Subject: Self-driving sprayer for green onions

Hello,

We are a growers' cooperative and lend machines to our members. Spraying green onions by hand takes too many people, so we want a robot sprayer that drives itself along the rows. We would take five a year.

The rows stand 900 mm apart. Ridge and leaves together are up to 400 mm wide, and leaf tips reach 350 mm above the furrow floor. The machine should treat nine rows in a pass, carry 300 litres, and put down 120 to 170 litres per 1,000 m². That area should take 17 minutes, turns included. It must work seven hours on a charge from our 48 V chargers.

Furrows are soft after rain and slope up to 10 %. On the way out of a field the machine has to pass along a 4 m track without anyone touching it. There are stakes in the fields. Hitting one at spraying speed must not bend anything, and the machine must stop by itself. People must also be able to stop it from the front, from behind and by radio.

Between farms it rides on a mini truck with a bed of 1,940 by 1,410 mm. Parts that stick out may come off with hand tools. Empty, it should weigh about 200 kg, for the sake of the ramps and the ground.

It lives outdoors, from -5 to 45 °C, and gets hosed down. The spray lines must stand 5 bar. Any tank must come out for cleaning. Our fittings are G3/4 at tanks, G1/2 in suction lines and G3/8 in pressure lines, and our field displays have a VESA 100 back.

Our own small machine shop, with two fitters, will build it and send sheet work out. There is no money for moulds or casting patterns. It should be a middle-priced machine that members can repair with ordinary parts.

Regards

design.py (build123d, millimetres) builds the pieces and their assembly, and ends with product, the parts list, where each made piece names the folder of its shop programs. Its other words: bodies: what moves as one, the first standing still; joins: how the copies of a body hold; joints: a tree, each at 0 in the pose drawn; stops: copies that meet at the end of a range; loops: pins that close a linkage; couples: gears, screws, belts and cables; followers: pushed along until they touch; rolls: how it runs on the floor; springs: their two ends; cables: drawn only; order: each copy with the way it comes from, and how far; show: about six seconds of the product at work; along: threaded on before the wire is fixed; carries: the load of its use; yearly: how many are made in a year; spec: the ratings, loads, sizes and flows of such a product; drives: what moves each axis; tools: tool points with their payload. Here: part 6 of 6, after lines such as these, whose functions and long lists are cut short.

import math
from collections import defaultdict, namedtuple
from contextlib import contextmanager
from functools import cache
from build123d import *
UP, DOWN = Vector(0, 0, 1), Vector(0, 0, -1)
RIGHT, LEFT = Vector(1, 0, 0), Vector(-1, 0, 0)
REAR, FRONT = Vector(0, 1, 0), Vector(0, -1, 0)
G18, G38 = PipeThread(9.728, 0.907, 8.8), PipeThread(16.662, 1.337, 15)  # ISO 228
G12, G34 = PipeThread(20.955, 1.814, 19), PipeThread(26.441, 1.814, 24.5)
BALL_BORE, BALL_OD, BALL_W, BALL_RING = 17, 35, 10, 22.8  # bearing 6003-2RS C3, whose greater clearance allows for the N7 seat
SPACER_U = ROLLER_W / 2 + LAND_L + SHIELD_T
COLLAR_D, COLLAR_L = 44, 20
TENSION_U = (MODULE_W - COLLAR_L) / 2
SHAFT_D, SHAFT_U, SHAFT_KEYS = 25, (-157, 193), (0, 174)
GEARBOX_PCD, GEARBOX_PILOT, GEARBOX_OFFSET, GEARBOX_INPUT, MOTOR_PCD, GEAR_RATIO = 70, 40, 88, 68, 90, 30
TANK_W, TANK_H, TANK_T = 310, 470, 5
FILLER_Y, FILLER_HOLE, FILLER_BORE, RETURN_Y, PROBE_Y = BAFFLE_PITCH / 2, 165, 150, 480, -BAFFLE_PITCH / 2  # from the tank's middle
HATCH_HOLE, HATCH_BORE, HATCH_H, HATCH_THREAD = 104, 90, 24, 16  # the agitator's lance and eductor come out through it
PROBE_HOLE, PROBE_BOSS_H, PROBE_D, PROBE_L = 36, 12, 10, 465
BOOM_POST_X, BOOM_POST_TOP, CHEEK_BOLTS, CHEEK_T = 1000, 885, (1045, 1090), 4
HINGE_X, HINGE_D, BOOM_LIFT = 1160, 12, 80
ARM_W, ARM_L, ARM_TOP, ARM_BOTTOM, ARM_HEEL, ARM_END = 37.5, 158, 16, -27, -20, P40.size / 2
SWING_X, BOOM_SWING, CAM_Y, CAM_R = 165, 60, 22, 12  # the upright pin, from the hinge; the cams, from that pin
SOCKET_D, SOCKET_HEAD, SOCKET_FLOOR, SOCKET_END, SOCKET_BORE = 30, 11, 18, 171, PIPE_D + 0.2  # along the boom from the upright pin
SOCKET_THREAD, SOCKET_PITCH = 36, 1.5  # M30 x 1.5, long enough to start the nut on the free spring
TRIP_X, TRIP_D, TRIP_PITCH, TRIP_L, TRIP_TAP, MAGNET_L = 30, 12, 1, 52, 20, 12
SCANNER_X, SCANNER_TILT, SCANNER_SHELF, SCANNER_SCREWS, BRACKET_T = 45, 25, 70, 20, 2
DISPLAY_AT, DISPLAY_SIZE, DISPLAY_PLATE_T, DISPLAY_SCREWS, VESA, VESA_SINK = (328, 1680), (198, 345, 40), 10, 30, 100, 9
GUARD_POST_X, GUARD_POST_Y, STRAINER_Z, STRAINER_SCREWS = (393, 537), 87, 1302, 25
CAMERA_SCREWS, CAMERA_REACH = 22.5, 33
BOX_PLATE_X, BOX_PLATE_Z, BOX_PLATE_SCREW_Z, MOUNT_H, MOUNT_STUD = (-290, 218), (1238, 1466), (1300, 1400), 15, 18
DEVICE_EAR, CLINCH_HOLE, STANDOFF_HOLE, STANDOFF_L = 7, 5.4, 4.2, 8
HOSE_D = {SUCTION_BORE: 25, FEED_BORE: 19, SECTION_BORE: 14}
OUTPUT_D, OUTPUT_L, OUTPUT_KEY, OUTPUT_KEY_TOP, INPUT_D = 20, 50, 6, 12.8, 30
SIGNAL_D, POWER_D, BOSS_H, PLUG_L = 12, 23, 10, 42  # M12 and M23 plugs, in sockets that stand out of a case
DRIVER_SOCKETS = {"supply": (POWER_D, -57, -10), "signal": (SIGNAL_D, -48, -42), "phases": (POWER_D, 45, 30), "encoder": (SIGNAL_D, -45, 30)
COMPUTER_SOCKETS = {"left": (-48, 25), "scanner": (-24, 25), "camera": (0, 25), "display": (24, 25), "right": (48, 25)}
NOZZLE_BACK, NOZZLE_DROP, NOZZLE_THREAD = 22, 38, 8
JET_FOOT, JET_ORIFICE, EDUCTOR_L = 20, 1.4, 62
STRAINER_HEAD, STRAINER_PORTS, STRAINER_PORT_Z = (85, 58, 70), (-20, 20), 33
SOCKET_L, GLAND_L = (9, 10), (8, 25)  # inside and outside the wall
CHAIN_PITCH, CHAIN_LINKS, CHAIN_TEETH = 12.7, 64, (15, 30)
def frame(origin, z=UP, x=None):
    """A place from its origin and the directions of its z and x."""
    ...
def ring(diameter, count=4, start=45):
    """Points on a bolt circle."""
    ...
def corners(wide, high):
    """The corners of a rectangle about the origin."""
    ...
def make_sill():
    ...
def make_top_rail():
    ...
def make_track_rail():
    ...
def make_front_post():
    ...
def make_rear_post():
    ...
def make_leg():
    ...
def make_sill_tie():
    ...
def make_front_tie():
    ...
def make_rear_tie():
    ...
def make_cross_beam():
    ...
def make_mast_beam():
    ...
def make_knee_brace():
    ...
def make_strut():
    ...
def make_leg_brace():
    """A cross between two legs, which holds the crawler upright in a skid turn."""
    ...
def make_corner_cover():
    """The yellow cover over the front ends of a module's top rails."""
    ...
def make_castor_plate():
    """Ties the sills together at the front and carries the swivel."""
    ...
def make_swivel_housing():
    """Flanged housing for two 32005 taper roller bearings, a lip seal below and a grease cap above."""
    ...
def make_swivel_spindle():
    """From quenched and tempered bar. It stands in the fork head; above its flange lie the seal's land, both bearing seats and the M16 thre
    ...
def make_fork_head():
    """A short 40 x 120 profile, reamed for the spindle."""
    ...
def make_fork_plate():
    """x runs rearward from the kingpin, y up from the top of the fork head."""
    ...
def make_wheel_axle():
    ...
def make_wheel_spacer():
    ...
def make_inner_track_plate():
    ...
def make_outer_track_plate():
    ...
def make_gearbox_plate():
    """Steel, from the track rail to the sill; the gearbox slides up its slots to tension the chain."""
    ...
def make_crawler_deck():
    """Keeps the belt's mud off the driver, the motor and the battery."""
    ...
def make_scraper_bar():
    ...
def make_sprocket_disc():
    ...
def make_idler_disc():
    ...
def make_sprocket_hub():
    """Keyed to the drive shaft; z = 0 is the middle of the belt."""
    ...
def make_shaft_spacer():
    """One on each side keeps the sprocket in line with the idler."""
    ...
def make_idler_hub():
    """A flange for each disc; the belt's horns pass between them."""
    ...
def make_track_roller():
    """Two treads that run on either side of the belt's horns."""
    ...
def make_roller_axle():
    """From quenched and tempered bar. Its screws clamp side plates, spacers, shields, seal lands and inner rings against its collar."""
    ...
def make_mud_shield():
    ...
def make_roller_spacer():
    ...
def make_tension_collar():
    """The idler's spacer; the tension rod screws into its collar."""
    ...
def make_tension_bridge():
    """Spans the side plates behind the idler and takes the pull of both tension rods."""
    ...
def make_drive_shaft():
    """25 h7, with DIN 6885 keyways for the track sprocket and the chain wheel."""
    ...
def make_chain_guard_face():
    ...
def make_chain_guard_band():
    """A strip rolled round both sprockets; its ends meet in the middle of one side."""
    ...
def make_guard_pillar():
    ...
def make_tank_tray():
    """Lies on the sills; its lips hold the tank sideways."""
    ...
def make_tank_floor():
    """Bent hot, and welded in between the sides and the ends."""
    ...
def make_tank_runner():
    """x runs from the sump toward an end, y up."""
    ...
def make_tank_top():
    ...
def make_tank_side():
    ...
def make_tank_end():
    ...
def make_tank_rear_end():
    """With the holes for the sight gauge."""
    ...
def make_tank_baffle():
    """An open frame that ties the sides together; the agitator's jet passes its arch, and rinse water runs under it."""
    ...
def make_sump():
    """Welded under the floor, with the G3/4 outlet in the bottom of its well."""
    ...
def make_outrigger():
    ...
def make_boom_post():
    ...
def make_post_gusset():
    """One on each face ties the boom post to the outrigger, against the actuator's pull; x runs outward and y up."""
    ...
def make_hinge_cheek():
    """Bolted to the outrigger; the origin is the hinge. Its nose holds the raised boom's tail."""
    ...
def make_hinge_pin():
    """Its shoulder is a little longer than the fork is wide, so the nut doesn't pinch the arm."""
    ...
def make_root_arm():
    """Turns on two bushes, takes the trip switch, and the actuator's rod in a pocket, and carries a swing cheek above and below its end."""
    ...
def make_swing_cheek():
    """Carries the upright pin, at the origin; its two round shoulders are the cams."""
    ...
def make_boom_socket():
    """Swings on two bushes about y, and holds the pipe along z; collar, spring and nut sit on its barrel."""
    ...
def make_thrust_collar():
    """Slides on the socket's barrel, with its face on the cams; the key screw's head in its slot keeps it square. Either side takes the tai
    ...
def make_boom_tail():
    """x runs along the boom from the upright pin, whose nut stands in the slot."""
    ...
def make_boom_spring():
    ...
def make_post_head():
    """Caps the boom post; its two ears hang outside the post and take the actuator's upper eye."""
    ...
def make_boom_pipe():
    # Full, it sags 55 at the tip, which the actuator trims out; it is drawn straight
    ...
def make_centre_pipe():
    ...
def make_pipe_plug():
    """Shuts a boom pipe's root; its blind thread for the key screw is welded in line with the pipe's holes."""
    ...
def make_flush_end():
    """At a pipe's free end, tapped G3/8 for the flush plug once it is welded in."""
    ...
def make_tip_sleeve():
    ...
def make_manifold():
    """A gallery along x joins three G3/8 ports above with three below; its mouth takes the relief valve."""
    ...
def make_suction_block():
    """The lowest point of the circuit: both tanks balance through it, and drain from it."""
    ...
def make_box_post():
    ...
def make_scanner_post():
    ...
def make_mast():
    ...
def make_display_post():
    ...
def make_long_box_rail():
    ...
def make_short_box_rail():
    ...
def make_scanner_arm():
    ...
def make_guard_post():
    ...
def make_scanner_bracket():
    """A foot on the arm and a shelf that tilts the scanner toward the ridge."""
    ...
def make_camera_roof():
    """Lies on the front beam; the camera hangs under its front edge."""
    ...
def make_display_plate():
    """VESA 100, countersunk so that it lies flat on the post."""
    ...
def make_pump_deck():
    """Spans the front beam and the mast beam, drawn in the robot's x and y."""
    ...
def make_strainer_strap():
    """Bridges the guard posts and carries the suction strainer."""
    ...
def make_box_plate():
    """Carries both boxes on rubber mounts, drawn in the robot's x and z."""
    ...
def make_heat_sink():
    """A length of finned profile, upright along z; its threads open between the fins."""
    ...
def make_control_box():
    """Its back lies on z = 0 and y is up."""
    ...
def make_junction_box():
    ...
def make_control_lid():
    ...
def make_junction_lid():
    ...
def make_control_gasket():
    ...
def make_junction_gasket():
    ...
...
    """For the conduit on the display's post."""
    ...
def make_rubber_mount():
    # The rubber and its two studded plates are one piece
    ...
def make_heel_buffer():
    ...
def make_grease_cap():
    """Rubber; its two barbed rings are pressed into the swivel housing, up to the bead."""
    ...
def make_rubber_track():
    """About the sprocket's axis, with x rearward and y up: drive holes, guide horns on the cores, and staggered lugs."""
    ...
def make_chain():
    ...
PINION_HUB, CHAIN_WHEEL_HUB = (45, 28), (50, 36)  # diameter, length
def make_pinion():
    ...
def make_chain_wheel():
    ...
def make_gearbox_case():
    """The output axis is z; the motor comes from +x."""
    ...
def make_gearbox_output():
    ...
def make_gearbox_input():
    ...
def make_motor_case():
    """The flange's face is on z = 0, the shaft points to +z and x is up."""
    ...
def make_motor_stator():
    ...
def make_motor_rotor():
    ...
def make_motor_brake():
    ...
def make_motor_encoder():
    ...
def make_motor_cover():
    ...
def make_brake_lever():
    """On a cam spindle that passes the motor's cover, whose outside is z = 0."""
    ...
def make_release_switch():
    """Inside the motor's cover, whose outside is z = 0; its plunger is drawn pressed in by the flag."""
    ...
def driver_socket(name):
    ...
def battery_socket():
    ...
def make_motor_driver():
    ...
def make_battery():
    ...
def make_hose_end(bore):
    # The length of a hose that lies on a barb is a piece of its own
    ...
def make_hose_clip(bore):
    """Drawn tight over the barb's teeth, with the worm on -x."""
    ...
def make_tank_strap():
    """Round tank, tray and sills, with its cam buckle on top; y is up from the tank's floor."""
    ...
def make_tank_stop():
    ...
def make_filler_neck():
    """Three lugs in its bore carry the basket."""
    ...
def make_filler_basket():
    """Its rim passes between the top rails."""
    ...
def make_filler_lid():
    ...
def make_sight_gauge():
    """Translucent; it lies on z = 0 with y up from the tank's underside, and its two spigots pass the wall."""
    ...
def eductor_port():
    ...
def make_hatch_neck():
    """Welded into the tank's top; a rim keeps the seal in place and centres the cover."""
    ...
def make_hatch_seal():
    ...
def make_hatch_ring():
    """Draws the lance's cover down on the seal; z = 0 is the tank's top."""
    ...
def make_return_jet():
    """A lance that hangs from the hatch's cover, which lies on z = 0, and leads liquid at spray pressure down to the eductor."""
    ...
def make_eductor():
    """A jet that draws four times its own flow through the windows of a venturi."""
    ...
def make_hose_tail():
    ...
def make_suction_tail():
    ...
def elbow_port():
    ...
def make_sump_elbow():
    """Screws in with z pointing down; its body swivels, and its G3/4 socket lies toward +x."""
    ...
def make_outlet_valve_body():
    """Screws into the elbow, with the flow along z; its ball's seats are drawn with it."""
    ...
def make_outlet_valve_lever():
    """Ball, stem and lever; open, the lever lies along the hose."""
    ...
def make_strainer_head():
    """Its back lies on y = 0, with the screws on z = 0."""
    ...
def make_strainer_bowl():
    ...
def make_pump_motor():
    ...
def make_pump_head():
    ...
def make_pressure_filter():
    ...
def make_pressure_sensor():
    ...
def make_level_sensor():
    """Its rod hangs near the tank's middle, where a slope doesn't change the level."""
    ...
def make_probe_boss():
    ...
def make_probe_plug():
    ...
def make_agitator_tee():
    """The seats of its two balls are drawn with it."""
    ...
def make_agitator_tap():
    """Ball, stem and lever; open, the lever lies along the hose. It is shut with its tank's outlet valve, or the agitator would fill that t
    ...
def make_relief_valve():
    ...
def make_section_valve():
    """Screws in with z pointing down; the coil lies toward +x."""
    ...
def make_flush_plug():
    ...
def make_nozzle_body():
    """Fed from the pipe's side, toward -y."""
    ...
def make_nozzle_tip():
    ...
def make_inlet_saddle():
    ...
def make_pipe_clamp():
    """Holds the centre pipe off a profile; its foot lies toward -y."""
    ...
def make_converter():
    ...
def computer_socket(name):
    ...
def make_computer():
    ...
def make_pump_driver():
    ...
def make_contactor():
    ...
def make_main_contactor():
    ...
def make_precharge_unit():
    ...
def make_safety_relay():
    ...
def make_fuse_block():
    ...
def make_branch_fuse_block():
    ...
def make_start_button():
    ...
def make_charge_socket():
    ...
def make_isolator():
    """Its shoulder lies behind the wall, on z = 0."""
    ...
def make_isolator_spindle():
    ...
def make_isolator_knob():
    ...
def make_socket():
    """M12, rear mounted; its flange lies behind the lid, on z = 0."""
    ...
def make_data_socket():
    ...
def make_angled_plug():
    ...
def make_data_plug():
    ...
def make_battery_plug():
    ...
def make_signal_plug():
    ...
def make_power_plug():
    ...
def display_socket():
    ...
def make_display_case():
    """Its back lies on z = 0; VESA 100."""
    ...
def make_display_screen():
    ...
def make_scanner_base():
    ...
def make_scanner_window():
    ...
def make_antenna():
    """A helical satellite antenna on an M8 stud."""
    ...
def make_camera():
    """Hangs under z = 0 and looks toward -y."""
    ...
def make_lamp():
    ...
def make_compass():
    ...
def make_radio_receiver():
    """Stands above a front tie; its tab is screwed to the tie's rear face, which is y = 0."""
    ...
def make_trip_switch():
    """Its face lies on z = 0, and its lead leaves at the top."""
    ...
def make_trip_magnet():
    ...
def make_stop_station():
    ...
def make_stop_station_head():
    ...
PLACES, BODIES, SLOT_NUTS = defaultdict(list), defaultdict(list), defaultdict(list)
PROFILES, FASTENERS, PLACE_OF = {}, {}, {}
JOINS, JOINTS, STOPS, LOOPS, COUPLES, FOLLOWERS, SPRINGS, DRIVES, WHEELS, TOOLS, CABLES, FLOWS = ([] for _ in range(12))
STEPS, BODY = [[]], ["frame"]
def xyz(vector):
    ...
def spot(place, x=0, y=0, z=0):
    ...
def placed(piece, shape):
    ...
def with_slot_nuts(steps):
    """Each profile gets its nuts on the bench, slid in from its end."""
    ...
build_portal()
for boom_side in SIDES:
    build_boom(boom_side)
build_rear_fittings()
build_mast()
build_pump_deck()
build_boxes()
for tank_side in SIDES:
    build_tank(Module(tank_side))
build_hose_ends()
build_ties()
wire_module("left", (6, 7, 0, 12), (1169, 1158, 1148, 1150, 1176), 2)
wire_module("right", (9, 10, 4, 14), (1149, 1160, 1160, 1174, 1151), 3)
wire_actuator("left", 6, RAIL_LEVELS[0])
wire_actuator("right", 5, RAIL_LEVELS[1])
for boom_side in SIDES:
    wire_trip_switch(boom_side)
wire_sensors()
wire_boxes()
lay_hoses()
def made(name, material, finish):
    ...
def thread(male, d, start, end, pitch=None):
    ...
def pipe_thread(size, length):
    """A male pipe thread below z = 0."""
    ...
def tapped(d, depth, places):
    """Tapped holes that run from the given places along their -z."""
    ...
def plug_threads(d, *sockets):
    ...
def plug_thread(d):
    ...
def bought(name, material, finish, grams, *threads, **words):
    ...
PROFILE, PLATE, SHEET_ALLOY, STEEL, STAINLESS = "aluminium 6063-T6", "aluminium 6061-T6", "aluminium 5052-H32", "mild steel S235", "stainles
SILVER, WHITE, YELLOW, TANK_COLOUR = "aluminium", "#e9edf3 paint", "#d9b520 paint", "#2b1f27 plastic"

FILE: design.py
MADE = {
    (PROFILE, SILVER): ["Sill", "Top rail", "Track rail", "Front post", "Rear post", "Leg", "Sill tie", "Front tie", "Rear tie", "Cross beam", "Mast beam",
                        "Knee brace", "Strut", "Scraper bar", "Fork head", "Outrigger", "Boom post", "Box post", "Scanner post", "Mast", "Display post",
                        "Long box rail", "Short box rail", "Scanner arm", "Guard post", "Heat sink"],
    (PLATE, SILVER): ["Castor plate", "Idler hub", "Tension bridge", "Root arm", "Boom socket", "Post head", "Display plate", "Pump deck", "Strainer strap",
                      "Box plate", "Control pillar", "Junction pillar", "Guard pillar", "Roller spacer", "Tension collar", "Post gusset"],
    (PLATE, "black paint"): ["Swivel housing"],
    (SHEET_ALLOY, SILVER): ["Inner track plate", "Outer track plate", "Crawler deck", "Scanner bracket"],
    (SHEET_ALLOY, YELLOW): ["Corner cover"],
    (SHEET_ALLOY, WHITE): ["Control box", "Junction box", "Control lid", "Junction lid", "Camera roof"],
    (SHEET_ALLOY, "black paint"): ["Tank tray", "Leg brace"],
    (SHEET_ALLOY, "#d8d0a0 paint"): ["Chain guard face", "Chain guard band"],
    (STEEL, "#d8c77c paint"): ["Fork plate"],
    ("structural steel S355", "zinc steel"): ["Gearbox plate"],
    ("wear steel 450 HB", "dark grey paint"): ["Sprocket disc", "Idler disc"],
    ("alloy steel 42CrMo4", "zinc steel"): ["Swivel spindle", "Roller axle"],
    ("steel C45", "zinc steel"): ["Sprocket hub", "Drive shaft", "Track roller"],
    ("spring steel", YELLOW): ["Boom spring"],
    (STAINLESS, "stainless steel"): ["Wheel axle", "Wheel spacer", "Mud shield", "Shaft spacer", "Hinge cheek", "Swing cheek", "Boom tail", "Hinge pin", "Boom pipe",
                                     "Centre pipe", "Pipe plug", "Flush end"],
    ("PP", TANK_COLOUR): ["Tank floor", "Tank runner", "Tank top", "Tank side", "Tank end", "Tank rear end", "Tank baffle", "Sump"],
    ("PVC", "#d9b520 plastic"): ["Tip sleeve"],
    ("acetal (POM)", "black plastic"): ["Manifold", "Suction block", "Thrust collar"],
    ("foam", "black rubber"): ["Control gasket", "Junction gasket"],
    ("FR4", "green"): ["Spray board"],
}

PLANNED = {"Tension collar": tapped(8, (COLLAR_D - BALL_BORE) / 2, [frame((COLLAR_D / 2, 0, TENSION_U - SPACER_U), RIGHT)]),
           "Root arm": [thread(False, TRIP_D, (TRIP_X, 0, ARM_BOTTOM + TRIP_TAP), (TRIP_X, 0, ARM_BOTTOM), TRIP_PITCH)],
           "Boom tail": [thread(False, TRIP_D, (TRIP_X - SWING_X, 0, CHEEK_T), (TRIP_X - SWING_X, 0, 0), TRIP_PITCH)]}

WHEEL = "pneumatic wheel 3.00-4, 6 ply, 260 x 85, steel rim, ball bearings, bore 20, 260 kg"
BEARING_UNIT = "oval flanged bearing unit UCFL205, shaft 25, bolts 99 apart"
BALL_BEARING = "deep groove ball bearing 6003-2RS C3, 17 x 35 x 10"
TAPER_BEARING = "taper roller bearing 32005, 25 x 47 x 15"
GEARBOX = "right-angle planetary gearbox, 80 frame, 30 to 1, 80 N m, output in taper roller bearings for 4 kN at the shaft's end, IP65"
MOTOR = "brushless motor 48 V 500 W, 1.6 N m, 3000 rpm, IP65, with spring brake 24 V 2 N m, its hand release with a two-pole switch, and encoder"
ACTUATOR = "self-locking linear actuator 24 V 70 W, 1500 N, 6 mm/s, stroke 100, 300 drawn in, with potentiometer and fixed end switches, IP65"
FILLER = "weld-in tank filler 165, bore 150, with strainer basket and lid with float breather, which blows off at 4 kPa"
TANK_VALVE = "mini ball valve G1/2, male to female, T handle, 15 bar"
OUTLET_VALVE = "ball valve G3/4 to hose 19 mm, bore 16, quarter-turn lever, PTFE seats, FKM seals, 8 bar"
AGITATOR_TEE = "twin ball valve, swivel port G3/8 to two hoses 9 mm, bore 6, quarter-turn levers, PTFE seats, FKM seals, 8 bar"
HATCH = "weld-in tank port 104, bore 90, with screw ring and FKM seal"
STRAINER = "suction strainer, 30 mesh, hose 19 mm, brass inserts M6"
# 27 tips and two eductors take 16.2 L/min, and 17.4 with worn tips; the pump's driver trims its speed to that
PUMP = "diaphragm pump 48 V 260 W, 22 L/min at 0.35 MPa, primes 2 m, bypass at 0.5 MPa, FKM valves, hoses 19 and 13 mm"
STOP_BUTTON = "emergency stop button 22 mm, 40 mm head, twist release, 2 NC"
STATION = "enclosed emergency stop 68 x 68 with fixing lugs, 2 NC, IP65"
ISOLATOR = "battery isolator switch 60 V 63 A"
DISPLAY = "outdoor touch display 14 inch, 24 V 15 W and Ethernet on one M12 socket, IP65"
SCANNER = "laser scanner 24 V 4 W, 10 m, with M12 lead, IP65"
M22 = dict(d=22, pitch=1.5)
M16 = dict(d=16, pitch=1.5)
BOUGHT = {
    **{f"Slot nut M{d}": bought(f"T-slot nut for profile, slot 8, M{d}, drop-in with ball, steel", "mild steel", "zinc steel", grams,
                                thread(False, d, (0, 0, SLOT_NUT_RIB), (0, 0, -SLOT_NUT_B))) for d, grams in ((6, 13.8), (8, 12.6))},
    "Hammer nut": bought("hammer nut for profile 30, slot 8, M6, steel", "mild steel", "zinc steel", 3.2, thread(False, 6, (0, 0, HAMMER_RIB), (0, 0, -HAMMER_B))),
    **{f"Heavy washer M{d}": bought(f"hardened heavy washer DIN6340 M{d}", "steel C45", "zinc steel", grams) for d, grams in ((6, 4), (8, 11), (12, 32), (16, 48))},
    "Thick washer": bought("thick washer DIN7349 M8", "steel C45", "zinc steel", 9),
    "Wide washer": bought("wide washer DIN440 M8", "mild steel", "zinc steel", 13),
    "Spring nut": bought("self-locking slotted nut M30 x 1.5", "steel C45", "zinc steel", 60, thread(False, SOCKET_D, (0, 0, 0), (0, 0, SPRING_NUT[1]), SOCKET_PITCH)),
    "Lashing eye": bought("lifting eye bolt DIN580 M8, 140 kg", "steel C15", "zinc steel", 47, thread(True, LASH_D, (0, 0, 0), (0, 0, -LASH_L))),
    "Parallel key": bought("parallel key DIN6885 A 8 x 7 x 32, steel C45", "steel C45", "bright steel", 13.31),
    "Eye screw with thread lock": bought("shoulder screw 6 x 30, M5, ISO 7379, 12.9, zinc flake to ISO 10683", "alloy steel", "zinc flake steel", 10,
                                         thread(True, 5, (0, 0, -EYE_SCREW_NECKW), (0, 0, -EYE_SCREW_B))),
    "Clinch nut": {"bought": "CLINCH M4"},
    "Standoff": {"bought": f"STANDOFF M3x{STANDOFF_L}"},
    "Cable gland": {"bought": "GLAND M16", "finish": "black plastic"},
    "Box vent": bought("pressure-equalising vent M16 x 1.5 with O-ring, IP67", "PA6", "black plastic", 5, thread(True, start=(0, 0, 0), end=(0, 0, -GLAND_L[0]), **M16)),
    **{f"{box} sealant": bought("bead of polyurethane sealant", "rubber", "grey rubber", grams) for box, grams in (("Control", 4), ("Junction", 2.5))},
    "Panel nut M12": bought("panel lock nut M12 x 1", "brass", "nickel", 4, thread(False, TRIP_D, (0, 0, 0), (0, 0, 4), TRIP_PITCH)),
    "Panel nut M16": bought("panel lock nut M16 x 1.5", "brass", "nickel", 3, thread(False, start=(0, 0, 0), end=(0, 0, 3), **M16)),
    "Panel nut M22": bought("panel lock nut M22 x 1.5", "brass", "nickel", 8, thread(False, start=(0, 0, 0), end=(0, 0, 4), **M22)),
    "Corner bracket": bought("die-cast corner bracket 28 x 28 for slot 8", "aluminium", SILVER, 18),
    **{f"End cap {size}": bought(f"profile end cap {size} x {size} with ribbed peg", "PA6", "#c3c7cc plastic", grams) for size, grams in ((40, 5), (30, 3))},
    **{name: bought("UV-proof nylon cable tie, 4.8 wide", "nylon", "black plastic", 2, flexible=True)
       for name in ("Post tie", "Rail tie", "Hose tie", "Boom tie", "Beam tie", "Conduit tie")},
    "Conduit": bought("UV-proof cable conduit 25 mm, 260 long", "nylon", "#dfe3e6 plastic", 25),
    "Rubber mount": bought("rubber buffer mount 20 x 15 M6, two studs 18 mm", "rubber EPDM and steel", "black rubber", 21, thread(True, 6, (0, 0, 0), (0, 0, -MOUNT_STUD)),
                           thread(True, 6, (0, 0, MOUNT_H), (0, 0, MOUNT_H + MOUNT_STUD))),
    "Heel buffer": bought("rubber stop 25 x 15, M8 stud 20", "rubber EPDM and steel", "black rubber", 24, thread(True, 8, (0, 0, 0), (0, 0, -20))),
    "Ball bearing inner ring": bought(BALL_BEARING, "bearing steel 100Cr6", "ground steel", 12),
    "Ball bearing outer ring": bought(BALL_BEARING, "bearing steel 100Cr6", "ground steel", 27),
    "Bearing unit housing": bought(BEARING_UNIT, "cast iron", "grey paint", 430),
    "Bearing unit outer ring": bought(BEARING_UNIT, "bearing steel 100Cr6 with rubber seals", "bright steel", 105),
    "Bearing unit inner ring": bought(BEARING_UNIT, "bearing steel 100Cr6", "bright steel", 86),
    "Taper bearing outer ring": bought(TAPER_BEARING, "bearing steel 100Cr6", "ground steel", 36),
    "Taper bearing inner ring": bought(TAPER_BEARING, "bearing steel 100Cr6 ring and rollers, pressed steel cage", "ground steel", 74),
    "Swivel seal": bought("rotary shaft seal 30 x 47 x 7, type AS, nbr", "rubber", "black rubber", 15.8),
    "Roller seal": bought("rotary shaft seal 22 x 35 x 7, type AS, nbr", "rubber", "black rubber", 9),
    "Seal land": bought("inner ring IR 17 x 22 x 13 for shaft seals, 60 HRC, plunge ground, corrosion-protected", "bearing steel 100Cr6", "ground steel", 15),
    "Grease cap": bought("barbed rubber hub cap 47", "rubber NBR", "black rubber", 17),
    "Hinge bush": bought("flanged plain bush 12 x 14 x 12, flange 20, plastic", "filled pa6 with solid lubricant", "dark grey plastic", 0.94),
    "Wheel rim": bought(WHEEL, STEEL, "grey paint", 814),
    "Wheel bearings": bought(WHEEL, "bearing steel", "steel", 242),
    "Wheel tyre": bought(WHEEL, "rubber", "black rubber", 1100),
    "Wheel tube": bought(WHEEL, "butyl rubber", "black rubber", 180, flexible=True),
    "Rubber track": bought("corded rubber crawler track 180 x 60 x 30", "rubber", "black rubber", 8000),
    "Chain": bought(f"drive chain ISO 606 08B-1 of {CHAIN_LINKS} links, closed by a connecting link", "steel", "grey steel", 570),
    "Pinion": bought("bored and keyed chain sprocket 08B-1, 15 teeth, for shaft 20", "steel C45", "steel", 335,
                     *tapped(6, (PINION_HUB[0] - OUTPUT_D) / 2, [frame((0, PINION_HUB[0] / 2, PINION_HUB[1] / 2), REAR)])),
    "Chain wheel": bought("bored and keyed chain sprocket 08B-1, 30 teeth, for shaft 25", "steel C45", "steel", 910,
                          *tapped(6, (CHAIN_WHEEL_HUB[0] - SHAFT_D) / 2, [frame((0, CHAIN_WHEEL_HUB[0] / 2, CHAIN_WHEEL_HUB[1] / 2), REAR)])),
    "Gearbox case": bought(GEARBOX, "aluminium and steel", "dark grey paint", 2950, *tapped(6, 14, [Pos(*spot) for spot in ring(GEARBOX_PCD)]),
                           *tapped(5, 12, [frame((GEARBOX_INPUT, y, z - GEARBOX_OFFSET), RIGHT) for y, z in ring(MOTOR_PCD)])),
    "Gearbox output": bought(GEARBOX, "alloy steel", "steel", 750),
    "Gearbox input": bought(GEARBOX, "alloy steel", "steel", 280),
    "Motor case": bought(MOTOR, "aluminium", "black paint", 560),
    "Motor stator": bought(MOTOR, "electrical steel and copper", "copper", 1150),
    "Motor rotor": bought(MOTOR, "steel and magnets", "steel", 850),
    "Motor brake": bought(MOTOR, "steel", "zinc steel", 600),
    "Motor encoder": bought(MOTOR, "plastic", "black plastic", 60),
    "Motor cover": bought(MOTOR, "aluminium", "black paint", 160),
    "Release switch": bought(MOTOR, "plastic", "black plastic", 5),
    "Brake lever": bought(MOTOR, "steel", "red paint", 40),
    "Motor driver": bought("sealed brushless motor driver 48 V, 15 A, 40 A peak, CAN", "aluminium", "black paint", 800,
                           *[socket for name, (d, _, _) in DRIVER_SOCKETS.items() for socket in plug_threads(d, driver_socket(name))]),
    "Battery": bought("LiFePO4 battery 51.2 V 25 Ah with BMS, fuse, thermistor and keyed socket, IP65", "cells in a sealed case", "dark grey plastic", 11000,
                      *plug_threads(POWER_D, battery_socket())),
    "Tank strap": bought("lashing strap 25 with cam buckle", "polyester webbing", "black fabric", 110, flexible=True),
    "Tank stop": bought("aluminium round spacer M6 x 20, plain, outside 12", "aluminium", SILVER, 4.4),
    "Filler neck": bought(FILLER, "PP", "black plastic", 155, thread(True, FILLER_HOLE, (0, 0, 12), (0, 0, 32), 6)),
    "Filler basket": bought(FILLER, "PP", "white plastic", 90),
    "Filler lid": bought(FILLER, "PP", "#c9c9c0 plastic", 210, thread(False, FILLER_HOLE, (0, 0, 12), (0, 0, 32), 6)),
    "Sight gauge": bought("weld-on sight gauge 410, with a tick for each 25 litres", "PP", "#e8e8e0 plastic", 61),
    "Hatch neck": bought(HATCH, "PP", "black plastic", 70, thread(True, HATCH_HOLE, (0, 0, HATCH_H + 5 - HATCH_THREAD), (0, 0, HATCH_H + 5), 4)),
    "Hatch seal": bought(HATCH, "rubber FKM", "black rubber", 7),
    "Hatch ring": bought(HATCH, "PP", "black plastic", 55, thread(False, HATCH_HOLE, (0, 0, HATCH_H + 5 - HATCH_THREAD), (0, 0, HATCH_H + 5), 4)),
    "Return jet": bought("agitator lance 450 on a cover for a port of 90, hose 9 mm, outlet G1/8", "PP", "black plastic", 92,
                         thread(False, G18.d, eductor_port().position, spot(eductor_port(), z=-JET_FOOT / 2), G18.pitch)),
    "Probe boss": bought("weld-in socket G3/4", "PP", "black plastic", 12, thread(False, G34.d, (0, 0, PROBE_BOSS_H), (0, 0, -TANK_T), G34.pitch)),
    "Probe plug": bought("polypropylene plug G3/4 with FKM ring", "PP", "black plastic", 10, pipe_thread(G34, 10)),
    "Eductor": bought("tank mixing eductor G1/8, jet 1.4, 2 L/min at 0.3 MPa, moves 10 L/min", "PP", "black plastic", 9, pipe_thread(G18, 7)),
    "Sump elbow": bought("swivel elbow G3/4, male to female, FKM ring", "PP", "black plastic", 38, pipe_thread(G34, 12),
                         thread(False, G34.d, elbow_port().position, spot(elbow_port(), z=-14), G34.pitch)),
    # The ball valves and the hose tails are screwed in on PTFE tape
    "Outlet valve body": bought(OUTLET_VALVE, "PP", "black plastic", 55, pipe_thread(G34, 12)),
    "Outlet valve lever": bought(OUTLET_VALVE, "PP", "red plastic", 14),
    "Tank valve body": bought(TANK_VALVE, "brass", "nickel", 95, thread(True, G12.d, (-VALVE_L / 2, 0, 0), (VALVE_MALE - VALVE_L / 2, 0, 0), G12.pitch),
                              thread(False, G12.d, (VALVE_L / 2, 0, 0), (VALVE_L / 2 - VALVE_DEEP, 0, 0), G12.pitch)),
    "Tank valve handle": bought(TANK_VALVE, "aluminium", "red", 8),
    "Hose tail": bought("polypropylene hose tail G1/2 to 13 mm", "PP", "black plastic", 7, pipe_thread(G12, 9)),
    "Suction tail": bought("polypropylene hose tail G1/2 to 19 mm", "PP", "black plastic", 7, pipe_thread(G12, 9)),
    **{f"Hose end {bore}": bought(f"end of braided spray hose {bore} x {d}, 10 bar", "rubber NBR", "#30363d rubber", round(0.3 * bore)) for bore, d in HOSE_D.items()},
    **{f"Hose clip {bore}": bought(f"worm-drive hose clip DIN 3017 for {d} mm, band 9", STAINLESS, "stainless steel", 10) for bore, d in HOSE_D.items()},
    "Agitator tee": bought(AGITATOR_TEE, "PP", "black plastic", 38, pipe_thread(G38, 10)),
    "Agitator tap": bought(AGITATOR_TEE, "PP", "red plastic", 2),
    "Strainer head": bought(STRAINER, "PP", "white plastic", 190, *tapped(6, 11, [frame((x, 0, 0), REAR) for x in (-STRAINER_SCREWS, STRAINER_SCREWS)]),
                            thread(False, 44, (0, -STRAINER_HEAD[1] / 2, -12), (0, -STRAINER_HEAD[1] / 2, 0), 3)),
    "Strainer bowl": bought(STRAINER, "PP", "#8d8f98 plastic", 80, thread(True, 44, (0, 0, 0), (0, 0, 12), 3)),
    "Pump motor": bought(PUMP, "steel", "grey paint", 3000),
    "Pump head": bought(PUMP, "PP", "#b9bdc2 plastic", 680),
    "Pressure filter": bought("in-line filter, 80 mesh, G3/8 with FKM ring, 10 bar", "PP", "black plastic", 110, pipe_thread(G38, 10)),
    "Pressure sensor": bought("pressure sensor 24 V, 0 to 10 bar, G3/8 with FKM ring", "stainless steel 316", "stainless steel", 90, pipe_thread(G38, 10)),
    "Level sensor": bought("capacitive level sensor 24 V, two wires, 4 to 20 mA, PTFE-clad rod 465 in an earth tube, G3/4 with FKM ring, IP67", "stainless steel 316", "stainless steel", 260, pipe_thread(G34, 10)),
    "Relief valve": bought("relief valve 1 to 5 bar, swivel port G3/8, return 13 mm, FKM seals", "PP", "black plastic", 160, pipe_thread(G38, 10)),
    "Section valve": bought("normally closed spray valve, solenoid 24 V 8 W, swivel port G3/8, FKM seals", "PP", "black plastic", 240, pipe_thread(G38, 10)),
    "Flush plug": bought("stainless sealing plug G3/8 with FKM ring", "stainless steel 316", "stainless steel", 25, pipe_thread(G38, 12)),

    "Nozzle body": bought("clamp-on anti-drip nozzle body for 22 mm pipe, side feed, G3/8, FKM seals", "PP", "black plastic", 22,
                          thread(True, G38.d, (0, -NOZZLE_BACK, -NOZZLE_DROP), (0, -NOZZLE_BACK, -NOZZLE_DROP - NOZZLE_THREAD), G38.pitch)),
    "Nozzle tip": bought("hollow cone nozzle tip with screw cap G3/8, 0.45 L/min at 0.3 MPa", "acetal (POM)", "white plastic", 6,
                         thread(False, G38.d, (0, 0, 0), (0, 0, -NOZZLE_THREAD), G38.pitch)),
    "Inlet saddle": bought("clamp-on inlet saddle for 22 mm pipe, hose 9 mm, FKM seal", "PP", "black plastic", 20),
    "Pipe clamp": bought("stand-off pipe clamp 22, reach 65", "PA6-GF30", "grey plastic", 42),
    "Actuator housing": bought(ACTUATOR, "aluminium", "black paint", 500),
    "Actuator motor": bought(ACTUATOR, "steel", "black paint", 273),
    "Actuator rod": bought(ACTUATOR, "stainless steel", "blackened steel", 380),
    "Converter": bought("potted DC converter 48 V to 24 V 300 W, cooled through its base, to 80 C", "aluminium", SILVER, 320),
    "Computer": bought("fanless computer 24 V 15 W with CAN, RS-485, Ethernet and satellite receiver, cooled through its base, to 70 C", "aluminium", "black paint", 650,
                       *plug_threads(SIGNAL_D, *map(computer_socket, COMPUTER_SOCKETS))),
    "Pump driver": bought("DC motor speed controller 48 V 10 A, CAN, to 70 C", "aluminium", "black paint", 130),
    "Contactor": bought("DC contactor 60 V, three poles of 32 A, coil 24 V with economiser, 2 W held, mirror contact", "plastic", "black plastic", 220),
    "Main contactor": bought("DC contactor 60 V 80 A, coil 24 V with economiser, 2 W held, mirror contact", "plastic", "black plastic", 200),
    "Precharge unit": bought("precharge unit 60 V, 47 ohm, closes a 24 V coil at 90 % charge", "plastic", "black plastic", 40),
    "Safety relay": bought("safety relay 24 V 2 W, two channels with cross-fault detection, monitored start and feedback, 3 NO of 6 A, to 65 C", "plastic", "yellow plastic", 150),
    "Fuse block": bought("fuse block 58 V, eight ways in three groups, with minus bar", "plastic", "black plastic", 160),
    "Branch fuse block": bought("fuse block 32 V, five ways, with minus bar and mini blade fuses 2, 2, 1, 3 and 10 A", "plastic", "black plastic", 60),
    "Stop button body": bought(STOP_BUTTON, "pa6", "black plastic", 14, thread(True, start=(0, 0, -13), end=(0, 0, -0.5), **M22)),
    "Stop button head": bought(STOP_BUTTON, "pa6", "red plastic", 14),
    "Stop button nut": bought(STOP_BUTTON, "pa6", "grey plastic", 4, thread(False, start=(0, 0, -STOP_PANEL - STOP_NUT_H), end=(0, 0, -STOP_PANEL), **M22)),
    "Stop button contacts": bought(STOP_BUTTON, "pa6", "grey plastic", 28),
    "Stop station": bought(STATION, "PC", "yellow plastic", 150),
    "Stop station head": bought(STATION, "pa6", "red plastic", 14),
    "Trip switch": bought("coded magnetic safety switch M12 x 1, 24 V, two contacts, shut within 5 mm of its magnet, with lead, IP67", "stainless steel 316", "stainless steel", 30,
                          thread(True, TRIP_D, (0, 0, 0), (0, 0, TRIP_L - 3), TRIP_PITCH)),
    "Trip magnet": bought("coded magnet M12 x 1 for a safety switch", "stainless steel 316", "stainless steel", 9, thread(True, TRIP_D, (0, 0, 0), (0, 0, MAGNET_L), TRIP_PITCH)),
    "Start button": bought("piezo start button 22 mm, 24 V, IP67", "aluminium", "#c4d6c8 paint", 30, thread(True, start=(0, 0, 0), end=(0, 0, -16), **M22)),
    "Charge socket": bought("charging socket 22 mm, 60 V 15 A, with cap", "PA6", "#4a5f8f plastic", 24, thread(True, start=(0, 0, 0), end=(0, 0, -14), **M22)),
    "Isolator": bought(ISOLATOR, "PA6", "grey plastic", 90, thread(True, start=(0, 0, 0), end=(0, 0, 9), **M22)),
    "Isolator spindle": bought(ISOLATOR, "PA6", "grey plastic", 14),
    "Isolator knob": bought(ISOLATOR, "PA6", "#1c3270 plastic", 22),
    "Socket": bought("keyed M12 panel socket, 5 pins, 60 V 4 A, with leads", "brass", "nickel", 20, thread(True, start=(0, 0, 0), end=(0, 0, SOCKET_L[1]), **M16),
                     thread(False, 12, (0, 0, 1), (0, 0, SOCKET_L[1]), 1)),
    "Angled plug": bought("keyed M12 angled plug, 5 pins, 60 V 4 A, moulded on its cable", "PUR", "#1b2438 plastic", 18, thread(True, 12, (0, 0, 0), (0, 0, 9), 1)),
    "Data socket": bought("keyed M12 panel socket, 8 pins, screened, 60 V 2 A, with lead", "brass", "nickel", 20, thread(True, start=(0, 0, 0), end=(0, 0, SOCKET_L[1]), **M16),
                          thread(False, SIGNAL_D, (0, 0, 1), (0, 0, SOCKET_L[1]), 1)),
    "Data plug": bought("keyed M12 angled plug, 8 pins, screened, 60 V 2 A, moulded on its cable", "PUR", "black plastic", 18, plug_thread(SIGNAL_D)),
    "Signal plug": bought("keyed M12 plug, 8 pins, screened, 60 V 2 A, wired on its cable", "PA6", "black plastic", 16, plug_thread(SIGNAL_D)),
    "Power plug": bought("keyed M23 power plug, 60 V 30 A, wired on its cable, IP67", "PA6", "black plastic", 45, plug_thread(POWER_D)),
    "Battery plug": bought("keyed M23 angled power plug, 60 V 30 A, wired on its cable, IP67", "PA6", "black plastic", 50, plug_thread(POWER_D)),
    "Display case": bought(DISPLAY, "aluminium", "#23283a paint", 1900, *tapped(4, 9, [frame((x, y, 0), DOWN) for x, y in corners(VESA, VESA)]),
                           *plug_threads(SIGNAL_D, display_socket())),
    "Display screen": bought(DISPLAY, "glass", "#3d4d6e paint", 400),
    "Scanner base": bought(SCANNER, "aluminium", "black paint", 100, *tapped(4, 9, [frame((0, y, 0), DOWN) for y in (-SCANNER_SCREWS, SCANNER_SCREWS)])),
    "Scanner window": bought(SCANNER, "PC", "white plastic", 60),
    "Antenna": bought("helical satellite antenna, M8 stud", "PC", "white plastic", 45, thread(True, 8, (0, 0, 0), (0, 0, -15))),
    "Camera": bought("stereo camera, USB 5 V 2 W, with M12 lead, IP65", "aluminium", "#141c33 paint", 75, *tapped(4, 8, [Pos(x, 0) for x in (-CAMERA_SCREWS, CAMERA_SCREWS)])),
    "Lamp": bought("LED signal lamp 24 V 2 W with buzzer, IP65", "PC", "white plastic", 130),
    "Compass": bought("compass and tilt sensor 24 V 1 W, RS-485, IP67", "PC", "white plastic", 70),
    "Radio receiver": bought("radio control receiver 24 V 2 W with hand transmitter, two stop contacts and two hold-to-run contacts, RS-485, IP65", "PC", "#e6e0da plastic", 220),
}

if __name__ == "__main__":
    assembly = Compound(children=[
        *placed("Sill", make_sill()),  # Sill
        *placed("Top rail", make_top_rail()),  # Top rail
        *placed("Track rail", make_track_rail()),  # Track rail
        *placed("Front post", make_front_post()),  # Front post
        *placed("Rear post", make_rear_post()),  # Rear post
        *placed("Leg", make_leg()),  # Leg
        *placed("Sill tie", make_sill_tie()),  # Sill tie
        *placed("Front tie", make_front_tie()),  # Front tie
        *placed("Rear tie", make_rear_tie()),  # Rear tie
        *placed("Cross beam", make_cross_beam()),  # Cross beam
        *placed("Mast beam", make_mast_beam()),  # Mast beam
        *placed("Knee brace", make_knee_brace()),  # Knee brace
        *placed("Strut", make_strut()),  # Strut
        *placed("Scraper bar", make_scraper_bar()),  # Scraper bar
        *placed("Fork head", make_fork_head()),  # Fork head
        *placed("Outrigger", make_outrigger()),  # Outrigger
        *placed("Boom post", make_boom_post()),  # Boom post
        *placed("Box post", make_box_post()),  # Box post
        *placed("Scanner post", make_scanner_post()),  # Scanner post
        *placed("Mast", make_mast()),  # Mast
        *placed("Display post", make_display_post()),  # Display post
        *placed("Long box rail", make_long_box_rail()),  # Long box rail
        *placed("Short box rail", make_short_box_rail()),  # Short box rail
        *placed("Scanner arm", make_scanner_arm()),  # Scanner arm
        *placed("Guard post", make_guard_post()),  # Guard post
        *placed("Castor plate", make_castor_plate()),  # Castor plate
        *placed("Idler disc", make_idler_disc()),  # Idler disc
        *placed("Idler hub", make_idler_hub()),  # Idler hub
        *placed("Track roller", make_track_roller()),  # Track roller
        *placed("Tension bridge", make_tension_bridge()),  # Tension bridge
        *placed("Root arm", make_root_arm()),  # Root arm
        *placed("Boom socket", make_boom_socket()),  # Boom socket
        *placed("Thrust collar", make_thrust_collar()),  # Thrust collar
        *placed("Boom tail", make_boom_tail()),  # Boom tail
        *placed("Boom spring", make_boom_spring()),  # Boom spring
        *placed("Post head", make_post_head()),  # Post head
        *placed("Display plate", make_display_plate()),  # Display plate
        *placed("Pump deck", make_pump_deck()),  # Pump deck
        *placed("Strainer strap", make_strainer_strap()),  # Strainer strap
        *placed("Box plate", make_box_plate()),  # Box plate
        *placed("Heat sink", make_heat_sink()),  # Heat sink
        *placed("Control pillar", make_control_pillar()),  # Control pillar
        *placed("Junction pillar", make_junction_pillar()),  # Junction pillar
        *placed("Guard pillar", make_guard_pillar()),  # Guard pillar
        *placed("Swivel housing", make_swivel_housing()),  # Swivel housing
        *placed("Inner track plate", make_inner_track_plate()),  # Inner track plate
        *placed("Outer track plate", make_outer_track_plate()),  # Outer track plate
        *placed("Gearbox plate", make_gearbox_plate()),  # Gearbox plate
        *placed("Leg brace", make_leg_brace()),  # Leg brace
        *placed("Crawler deck", make_crawler_deck()),  # Crawler deck
        *placed("Scanner bracket", make_scanner_bracket()),  # Scanner bracket
        *placed("Corner cover", make_corner_cover()),  # Corner cover
        *placed("Control box", make_control_box()),  # Control box
        *placed("Junction box", make_junction_box()),  # Junction box
        *placed("Control lid", make_control_lid()),  # Control lid
        *placed("Junction lid", make_junction_lid()),  # Junction lid
        *placed("Camera roof", make_camera_roof()),  # Camera roof
        *placed("Tank tray", make_tank_tray()),  # Tank tray
        *placed("Fork plate", make_fork_plate()),  # Fork plate
        *placed("Chain guard face", make_chain_guard_face()),  # Chain guard face
        *placed("Chain guard band", make_chain_guard_band()),  # Chain guard band
        *placed("Sprocket disc", make_sprocket_disc()),  # Sprocket disc
        *placed("Swivel spindle", make_swivel_spindle()),  # Swivel spindle
        *placed("Sprocket hub", make_sprocket_hub()),  # Sprocket hub
        *placed("Drive shaft", make_drive_shaft()),  # Drive shaft
        *placed("Roller axle", make_roller_axle()),  # Roller axle
        *placed("Wheel axle", make_wheel_axle()),  # Wheel axle
        *placed("Wheel spacer", make_wheel_spacer()),  # Wheel spacer
        *placed("Roller spacer", make_roller_spacer()),  # Roller spacer
        *placed("Mud shield", make_mud_shield()),  # Mud shield
        *placed("Shaft spacer", make_shaft_spacer()),  # Shaft spacer
        *placed("Tension collar", make_tension_collar()),  # Tension collar
        *placed("Hinge cheek", make_hinge_cheek()),  # Hinge cheek
        *placed("Post gusset", make_post_gusset()),  # Post gusset
        *placed("Swing cheek", make_swing_cheek()),  # Swing cheek
        *placed("Hinge pin", make_hinge_pin()),  # Hinge pin
        *placed("Boom pipe", make_boom_pipe()),  # Boom pipe
        *placed("Centre pipe", make_centre_pipe()),  # Centre pipe
        *placed("Pipe plug", make_pipe_plug()),  # Pipe plug
        *placed("Flush end", make_flush_end()),  # Flush end
        *placed("Tank floor", make_tank_floor()),  # Tank floor
        *placed("Tank runner", make_tank_runner()),  # Tank runner
        *placed("Tank top", make_tank_top()),  # Tank top
        *placed("Tank side", make_tank_side()),  # Tank side
        *placed("Tank end", make_tank_end()),  # Tank end
        *placed("Tank rear end", make_tank_rear_end()),  # Tank rear end
        *placed("Tank baffle", make_tank_baffle()),  # Tank baffle
        *placed("Sump", make_sump()),  # Sump
        *placed("Tip sleeve", make_tip_sleeve()),  # Tip sleeve
        *placed("Manifold", make_manifold()),  # Manifold
        *placed("Suction block", make_suction_block()),  # Suction block
        *placed("Control gasket", make_control_gasket()),  # Control gasket
        *placed("Junction gasket", make_junction_gasket()),  # Junction gasket
        *placed("Spray board", make_spray_board()),  # Spray board
        *placed("Slot nut M6", make_slot_nut(6)),  # Slot nut M6
        *placed("Slot nut M8", make_slot_nut(8)),  # Slot nut M8
        *placed("Hammer nut", make_hammer_nut()),  # Hammer nut
        *placed("Heavy washer M6", make_heavy_washer(6)),  # Heavy washer M6
        *placed("Heavy washer M8", make_heavy_washer(8)),  # Heavy washer M8
        *placed("Heavy washer M12", make_heavy_washer(12)),  # Heavy washer M12
        *placed("Heavy washer M16", make_heavy_washer(16)),  # Heavy washer M16
        *placed("Thick washer", make_thick_washer()),  # Thick washer
        *placed("Wide washer", make_wide_washer()),  # Wide washer
        *placed("Spring nut", make_spring_nut()),  # Spring nut
        *placed("Lashing eye", make_lashing_eye()),  # Lashing eye
        *placed("Parallel key", make_parallel_key()),  # Parallel key
        *placed("Eye screw with thread lock", make_eye_screw()),  # Eye screw with thread lock
        *placed("Clinch nut", make_clinch_nut()),  # Clinch nut
        *placed("Standoff", make_standoff()),  # Standoff
        *placed("Cable gland", make_cable_gland()),  # Cable gland
        *placed("Box vent", make_box_vent()),  # Box vent
        *placed("Control sealant", make_control_sealant()),  # Control sealant
        *placed("Junction sealant", make_junction_sealant()),  # Junction sealant
        *placed("Panel nut M12", make_panel_nut_m12()),  # Panel nut M12
        *placed("Panel nut M16", make_panel_nut_m16()),  # Panel nut M16
        *placed("Panel nut M22", make_panel_nut_m22()),  # Panel nut M22
        *placed("Corner bracket", make_corner_bracket()),  # Corner bracket
        *placed("End cap 40", make_end_cap_40()),  # End cap 40
        *placed("End cap 30", make_end_cap_30()),  # End cap 30
        *placed("Post tie", make_post_tie()),  # Post tie
        *placed("Rail tie", make_rail_tie()),  # Rail tie
        *placed("Hose tie", make_hose_tie()),  # Hose tie
        *placed("Boom tie", make_boom_tie()),  # Boom tie
        *placed("Beam tie", make_beam_tie()),  # Beam tie
        *placed("Conduit", make_conduit()),  # Conduit
        *placed("Conduit tie", make_conduit_tie()),  # Conduit tie
        *placed("Rubber mount", make_rubber_mount()),  # Rubber mount
        *placed("Heel buffer", make_heel_buffer()),  # Heel buffer
        *placed("Ball bearing inner ring", make_ball_bearing_inner_ring()),  # Ball bearing inner ring
        *placed("Ball bearing outer ring", make_ball_bearing_outer_ring()),  # Ball bearing outer ring
        *placed("Bearing unit housing", make_bearing_unit_housing()),  # Bearing unit housing
        *placed("Bearing unit outer ring", make_bearing_unit_outer_ring()),  # Bearing unit outer ring
        *placed("Bearing unit inner ring", make_bearing_unit_inner_ring()),  # Bearing unit inner ring
        *placed("Taper bearing outer ring", make_taper_bearing_outer_ring()),  # Taper bearing outer ring
        *placed("Taper bearing inner ring", make_taper_bearing_inner_ring()),  # Taper bearing inner ring
        *placed("Swivel seal", make_swivel_seal()),  # Swivel seal
        *placed("Roller seal", make_roller_seal()),  # Roller seal
        *placed("Seal land", make_seal_land()),  # Seal land
        *placed("Grease cap", make_grease_cap()),  # Grease cap
        *placed("Hinge bush", make_hinge_bush()),  # Hinge bush
        *placed("Wheel rim", make_wheel_rim()),  # Wheel rim
        *placed("Wheel bearings", make_wheel_bearings()),  # Wheel bearings
        *placed("Wheel tyre", make_wheel_tyre()),  # Wheel tyre
        *placed("Wheel tube", make_wheel_tube()),  # Wheel tube
        *placed("Rubber track", make_rubber_track()),  # Rubber track
        *placed("Chain", make_chain()),  # Chain
        *placed("Pinion", make_pinion()),  # Pinion
        *placed("Chain wheel", make_chain_wheel()),  # Chain wheel
        *placed("Gearbox case", make_gearbox_case()),  # Gearbox case
        *placed("Gearbox output", make_gearbox_output()),  # Gearbox output
        *placed("Gearbox input", make_gearbox_input()),  # Gearbox input
        *placed("Motor case", make_motor_case()),  # Motor case
        *placed("Motor stator", make_motor_stator()),  # Motor stator
        *placed("Motor rotor", make_motor_rotor()),  # Motor rotor
        *placed("Motor brake", make_motor_brake()),  # Motor brake
        *placed("Motor encoder", make_motor_encoder()),  # Motor encoder
        *placed("Motor cover", make_motor_cover()),  # Motor cover
        *placed("Brake lever", make_brake_lever()),  # Brake lever
        *placed("Release switch", make_release_switch()),  # Release switch
        *placed("Motor driver", make_motor_driver()),  # Motor driver
        *placed("Battery", make_battery()),  # Battery
        *placed("Tank strap", make_tank_strap()),  # Tank strap
        *placed("Tank stop", make_tank_stop()),  # Tank stop
        *placed("Filler neck", make_filler_neck()),  # Filler neck
        *placed("Filler basket", make_filler_basket()),  # Filler basket
        *placed("Filler lid", make_filler_lid()),  # Filler lid
        *placed("Hatch neck", make_hatch_neck()),  # Hatch neck
        *placed("Hatch seal", make_hatch_seal()),  # Hatch seal
        *placed("Hatch ring", make_hatch_ring()),  # Hatch ring
        *placed("Return jet", make_return_jet()),  # Return jet
        *placed("Eductor", make_eductor()),  # Eductor
        *placed("Sight gauge", make_sight_gauge()),  # Sight gauge
        *placed("Sump elbow", make_sump_elbow()),  # Sump elbow
        *placed("Outlet valve body", make_outlet_valve_body()),  # Outlet valve body
        *placed("Outlet valve lever", make_outlet_valve_lever()),  # Outlet valve lever
        *placed("Tank valve body", make_tank_valve_body()),  # Tank valve body
        *placed("Tank valve handle", make_tank_valve_handle()),  # Tank valve handle
        *placed("Hose tail", make_hose_tail()),  # Hose tail
        *placed("Suction tail", make_suction_tail()),  # Suction tail
        *placed("Hose end 19", make_hose_end(19)),  # Hose end 19
        *placed("Hose end 13", make_hose_end(13)),  # Hose end 13
        *placed("Hose end 9", make_hose_end(9)),  # Hose end 9
        *placed("Hose clip 19", make_hose_clip(19)),  # Hose clip 19
        *placed("Hose clip 13", make_hose_clip(13)),  # Hose clip 13
        *placed("Hose clip 9", make_hose_clip(9)),  # Hose clip 9
        *placed("Strainer head", make_strainer_head()),  # Strainer head
        *placed("Strainer bowl", make_strainer_bowl()),  # Strainer bowl
        *placed("Pump motor", make_pump_motor()),  # Pump motor
        *placed("Pump head", make_pump_head()),  # Pump head
        *placed("Pressure filter", make_pressure_filter()),  # Pressure filter
        *placed("Pressure sensor", make_pressure_sensor()),  # Pressure sensor
        *placed("Level sensor", make_level_sensor()),  # Level sensor
        *placed("Probe boss", make_probe_boss()),  # Probe boss
        *placed("Probe plug", make_probe_plug()),  # Probe plug
        *placed("Agitator tee", make_agitator_tee()),  # Agitator tee
        *placed("Agitator tap", make_agitator_tap()),  # Agitator tap
        *placed("Relief valve", make_relief_valve()),  # Relief valve
        *placed("Section valve", make_section_valve()),  # Section valve
        *placed("Flush plug", make_flush_plug()),  # Flush plug
        *placed("Nozzle body", make_nozzle_body()),  # Nozzle body
        *placed("Nozzle tip", make_nozzle_tip()),  # Nozzle tip
        *placed("Inlet saddle", make_inlet_saddle()),  # Inlet saddle
        *placed("Pipe clamp", make_pipe_clamp()),  # Pipe clamp
        *placed("Actuator housing", make_actuator_housing()),  # Actuator housing
        *placed("Actuator motor", make_actuator_motor()),  # Actuator motor
        *placed("Actuator rod", make_actuator_rod()),  # Actuator rod
        *placed("Converter", make_converter()),  # Converter
        *placed("Computer", make_computer()),  # Computer
        *placed("Pump driver", make_pump_driver()),  # Pump driver
        *placed("Contactor", make_contactor()),  # Contactor
        *placed("Main contactor", make_main_contactor()),  # Main contactor
        *placed("Precharge unit", make_precharge_unit()),  # Precharge unit
        *placed("Safety relay", make_safety_relay()),  # Safety relay
        *placed("Fuse block", make_fuse_block()),  # Fuse block
        *placed("Branch fuse block", make_branch_fuse_block()),  # Branch fuse block
        *placed("Stop button body", make_stop_button_body()),  # Stop button body
        *placed("Stop button head", make_stop_button_head()),  # Stop button head
        *placed("Stop button nut", make_stop_button_nut()),  # Stop button nut
        *placed("Stop button contacts", make_stop_button_contacts()),  # Stop button contacts
        *placed("Stop station", make_stop_station()),  # Stop station
        *placed("Stop station head", make_stop_station_head()),  # Stop station head
        *placed("Trip switch", make_trip_switch()),  # Trip switch
        *placed("Trip magnet", make_trip_magnet()),  # Trip magnet
        *placed("Start button", make_start_button()),  # Start button
        *placed("Charge socket", make_charge_socket()),  # Charge socket
        *placed("Isolator", make_isolator()),  # Isolator
        *placed("Isolator spindle", make_isolator_spindle()),  # Isolator spindle
        *placed("Isolator knob", make_isolator_knob()),  # Isolator knob
        *placed("Socket", make_socket()),  # Socket
        *placed("Angled plug", make_angled_plug()),  # Angled plug
        *placed("Data socket", make_data_socket()),  # Data socket
        *placed("Data plug", make_data_plug()),  # Data plug
        *placed("Signal plug", make_signal_plug()),  # Signal plug
        *placed("Power plug", make_power_plug()),  # Power plug
        *placed("Battery plug", make_battery_plug()),  # Battery plug
        *placed("Display case", make_display_case()),  # Display case
        *placed("Display screen", make_display_screen()),  # Display screen
        *placed("Scanner base", make_scanner_base()),  # Scanner base
        *placed("Scanner window", make_scanner_window()),  # Scanner window
        *placed("Antenna", make_antenna()),  # Antenna
        *placed("Camera", make_camera()),  # Camera
        *placed("Lamp", make_lamp()),  # Lamp
        *placed("Compass", make_compass()),  # Compass
        *placed("Radio receiver", make_radio_receiver()),  # Radio receiver
        *placed("Button screw M3x6 with thread lock", make_button_screw(3, 6)),  # Button screw M3x6 with thread lock
        *placed("Button screw M4x6 with thread lock", make_button_screw(4, 6)),  # Button screw M4x6 with thread lock
        *placed("Button screw M4x8", make_button_screw(4, 8)),  # Button screw M4x8
        *placed("Button screw M4x10 with thread lock", make_button_screw(4, 10)),  # Button screw M4x10 with thread lock
        *placed("Button screw M6x10", make_button_screw(6, 10)),  # Button screw M6x10
        *placed("Button screw M6x12", make_button_screw(6, 12)),  # Button screw M6x12
        *placed("Button screw M6x16", make_button_screw(6, 16)),  # Button screw M6x16
        *placed("Button screw M6x20 with thread lock", make_button_screw(6, 20)),  # Button screw M6x20 with thread lock
        *placed("Button screw M8x16 with thread lock", make_button_screw(8, 16)),  # Button screw M8x16 with thread lock
        *placed("Button screw M8x20 with thread lock", make_button_screw(8, 20)),  # Button screw M8x20 with thread lock
        *placed("Button screw M8x25 with thread lock", make_button_screw(8, 25)),  # Button screw M8x25 with thread lock
        *placed("Button screw M8x50", make_button_screw(8, 50)),  # Button screw M8x50
        *placed("Button screw M10x25 with thread lock", make_button_screw(10, 25)),  # Button screw M10x25 with thread lock
        *placed("Cap screw M5x20 with thread lock", make_cap_screw(5, 20)),  # Cap screw M5x20 with thread lock
        *placed("Cap screw M6x12 with thread lock", make_cap_screw(6, 12)),  # Cap screw M6x12 with thread lock
        *placed("Cap screw M6x35", make_cap_screw(6, 35)),  # Cap screw M6x35
        *placed("Cap screw M6x55", make_cap_screw(6, 55)),  # Cap screw M6x55
        *placed("Cap screw M8x20 with thread lock", make_cap_screw(8, 20)),  # Cap screw M8x20 with thread lock
        *placed("Cap screw M8x25 with thread lock", make_cap_screw(8, 25)),  # Cap screw M8x25 with thread lock
        *placed("Cap screw M8x30 with thread lock", make_cap_screw(8, 30)),  # Cap screw M8x30 with thread lock
        *placed("Cap screw M8x45 with thread lock", make_cap_screw(8, 45)),  # Cap screw M8x45 with thread lock
        *placed("Cap screw M8x55 with thread lock", make_cap_screw(8, 55)),  # Cap screw M8x55 with thread lock
        *placed("Cap screw M8x60", make_cap_screw(8, 60)),  # Cap screw M8x60
        *placed("Cap screw M8x70 with thread lock", make_cap_screw(8, 70)),  # Cap screw M8x70 with thread lock
        *placed("Cap screw M8x90 with thread lock", make_cap_screw(8, 90)),  # Cap screw M8x90 with thread lock
        *placed("Cap screw M12x30 with thread lock", make_cap_screw(12, 30)),  # Cap screw M12x30 with thread lock
        *placed("Countersunk screw M4x16", make_countersunk_screw(4, 16)),  # Countersunk screw M4x16
        *placed("Hexagon bolt M6x16 with thread lock", make_hexagon_bolt(6, 16)),  # Hexagon bolt M6x16 with thread lock
        *placed("Hexagon bolt M8x60", make_hexagon_bolt(8, 60)),  # Hexagon bolt M8x60
        *placed("Hexagon bolt M12x40", make_hexagon_bolt(12, 40)),  # Hexagon bolt M12x40
        *placed("Lock nut M6", make_lock_nut(6)),  # Lock nut M6
        *placed("Lock nut M8", make_lock_nut(8)),  # Lock nut M8
        *placed("Lock nut M12", make_lock_nut(12)),  # Lock nut M12
        *placed("Lock nut M16", make_lock_nut(16)),  # Lock nut M16
        *placed("Nut M8", make_nut(8)),  # Nut M8
        *placed("Nylon washer M6", make_nylon_washer(6)),  # Nylon washer M6
        *placed("Set screw M6x12 with thread lock", make_set_screw(6, 12)),  # Set screw M6x12 with thread lock
        *placed("Threaded rod M8x240 with thread lock", make_threaded_rod(8, 240)),  # Threaded rod M8x240 with thread lock
        *placed("Threaded rod M8x780", make_threaded_rod(8, 780)),  # Threaded rod M8x780
        *placed("Washer M6", make_washer(6)),  # Washer M6
        *placed("Washer M8", make_washer(8)),  # Washer M8
        *placed("Washer M12", make_washer(12)),  # Washer M12
    ])

product = {
    "name": "Autonomous field sprayer robot for green onions",
    "yearly": 5,
    "pieces": {**{name: made(name, *kind) for kind, names in MADE.items() for name in names}, **BOUGHT, **FASTENERS},
    "bodies": dict(BODIES),
    "joins": JOINS,
    "joints": JOINTS,
    "stops": STOPS,
    "loops": LOOPS,
    "couples": COUPLES,
    "followers": FOLLOWERS,
    "springs": SPRINGS,
    "drives": DRIVES,
    "tools": TOOLS,
    "rolls": {"along": xyz(FRONT), "wheels": WHEELS},
    # 51.2 V: two 25 Ah packs (4 x 2.5 mm2, fused 30 A) and the charge socket (15 A) meet in the fuse block's first group; the 63 A isolator feeds the second.
    #   From the second: the converter (7.5 A), and the main contactor with the precharge unit (2 A) across it, which feeds the third.
    #   From the third, each by its own fuse and pole of the contactor: both motor drivers (12 A, 22 A peak, 4 x 2.5 mm2, fused 25 A) and the pump driver (5.4 A, fused 7.5 A).
    #   The cables of the packs and the motor drivers are star quads, with opposite cores on one pole, so that their field doesn't turn the compass.
    # 24 V, 12.5 A, from the converter to the branch fuse block, and from there: computer (2 A), display (2 A), scanner (1 A), safety relay with the coils (3 A),
    #   and by the link cable (2 x 1.5 mm2, fused 10 A, RS-485, enable) the spray board: 9.2 A with both actuators at their limit of 3.5 A.
    # 5 V: camera and antenna from the computer; the spray board makes its own for its controller and the actuators' potentiometers.
    # Motors: phases and encoder by two cables from the driver beside them; these drivers and the pump's take CAN from the computer.
    # Junction box, upper row: lamp, compass, left brake, right brake, radio receiver, right actuator;
    #   lower row: left actuator, level sensor, pressure sensor, three section valves. Brakes, valves and lamp have a switch and a fuse each, the actuators a bridge and a 4 A fuse.
    # Stop: both contacts of the two buttons, the radio receiver, the two brake release switches and the two booms' trip switches form the safety relay's two channels,
    #   in cables of their own that have no plugs; the trip switches' run on from the rear stop. The radio's hold-to-run contacts bridge these two alone, to back away from a stake.
    #   Its outputs feed the contactor, the precharge unit with the main contactor, and the board's relay for brakes, valves and actuators.
    #   It restarts by the start button only, and only if both contactors' mirror contacts show them open.
    "cables": CABLES,
    "order": list(with_slot_nuts(STEPS[0])),
    "show": [{"move": {"roll": 600}, "seconds": 2, "steady": True},
             {"move": {"left boom": BOOM_LIFT, "right boom": BOOM_LIFT}, "seconds": 2},
             {"move": {"left boom": 0, "right boom": 0}, "seconds": 2}],
    "carries": [{"on": [tool["on"]], "newtons": 1500} for tool in TOOLS],
    # Spraying at 0.17 m/s, 1,000 square metres in 17 minutes with the turns: pump 135 W, crawlers 119 W, all else 86 W; the packs hold 2,560 Wh
    "spec": {"grams": 200000, "volts": 48, "watts": 340, "run_hours": 7, "use": "outdoor", "celsius": [-5, 45], "flows": FLOWS,
             "mates": [["Sump-1", "G3/4"], ["Suction block-1", "G1/2"], ["Manifold-1", "G3/8"], ["Display plate-1", "VESA 100"]],
             "loads": [{"in": "Manifold-1", "bar": 5}, {"in": "Boom pipe-1", "bar": 5}, {"in": "Centre pipe-1", "bar": 5}]},
}
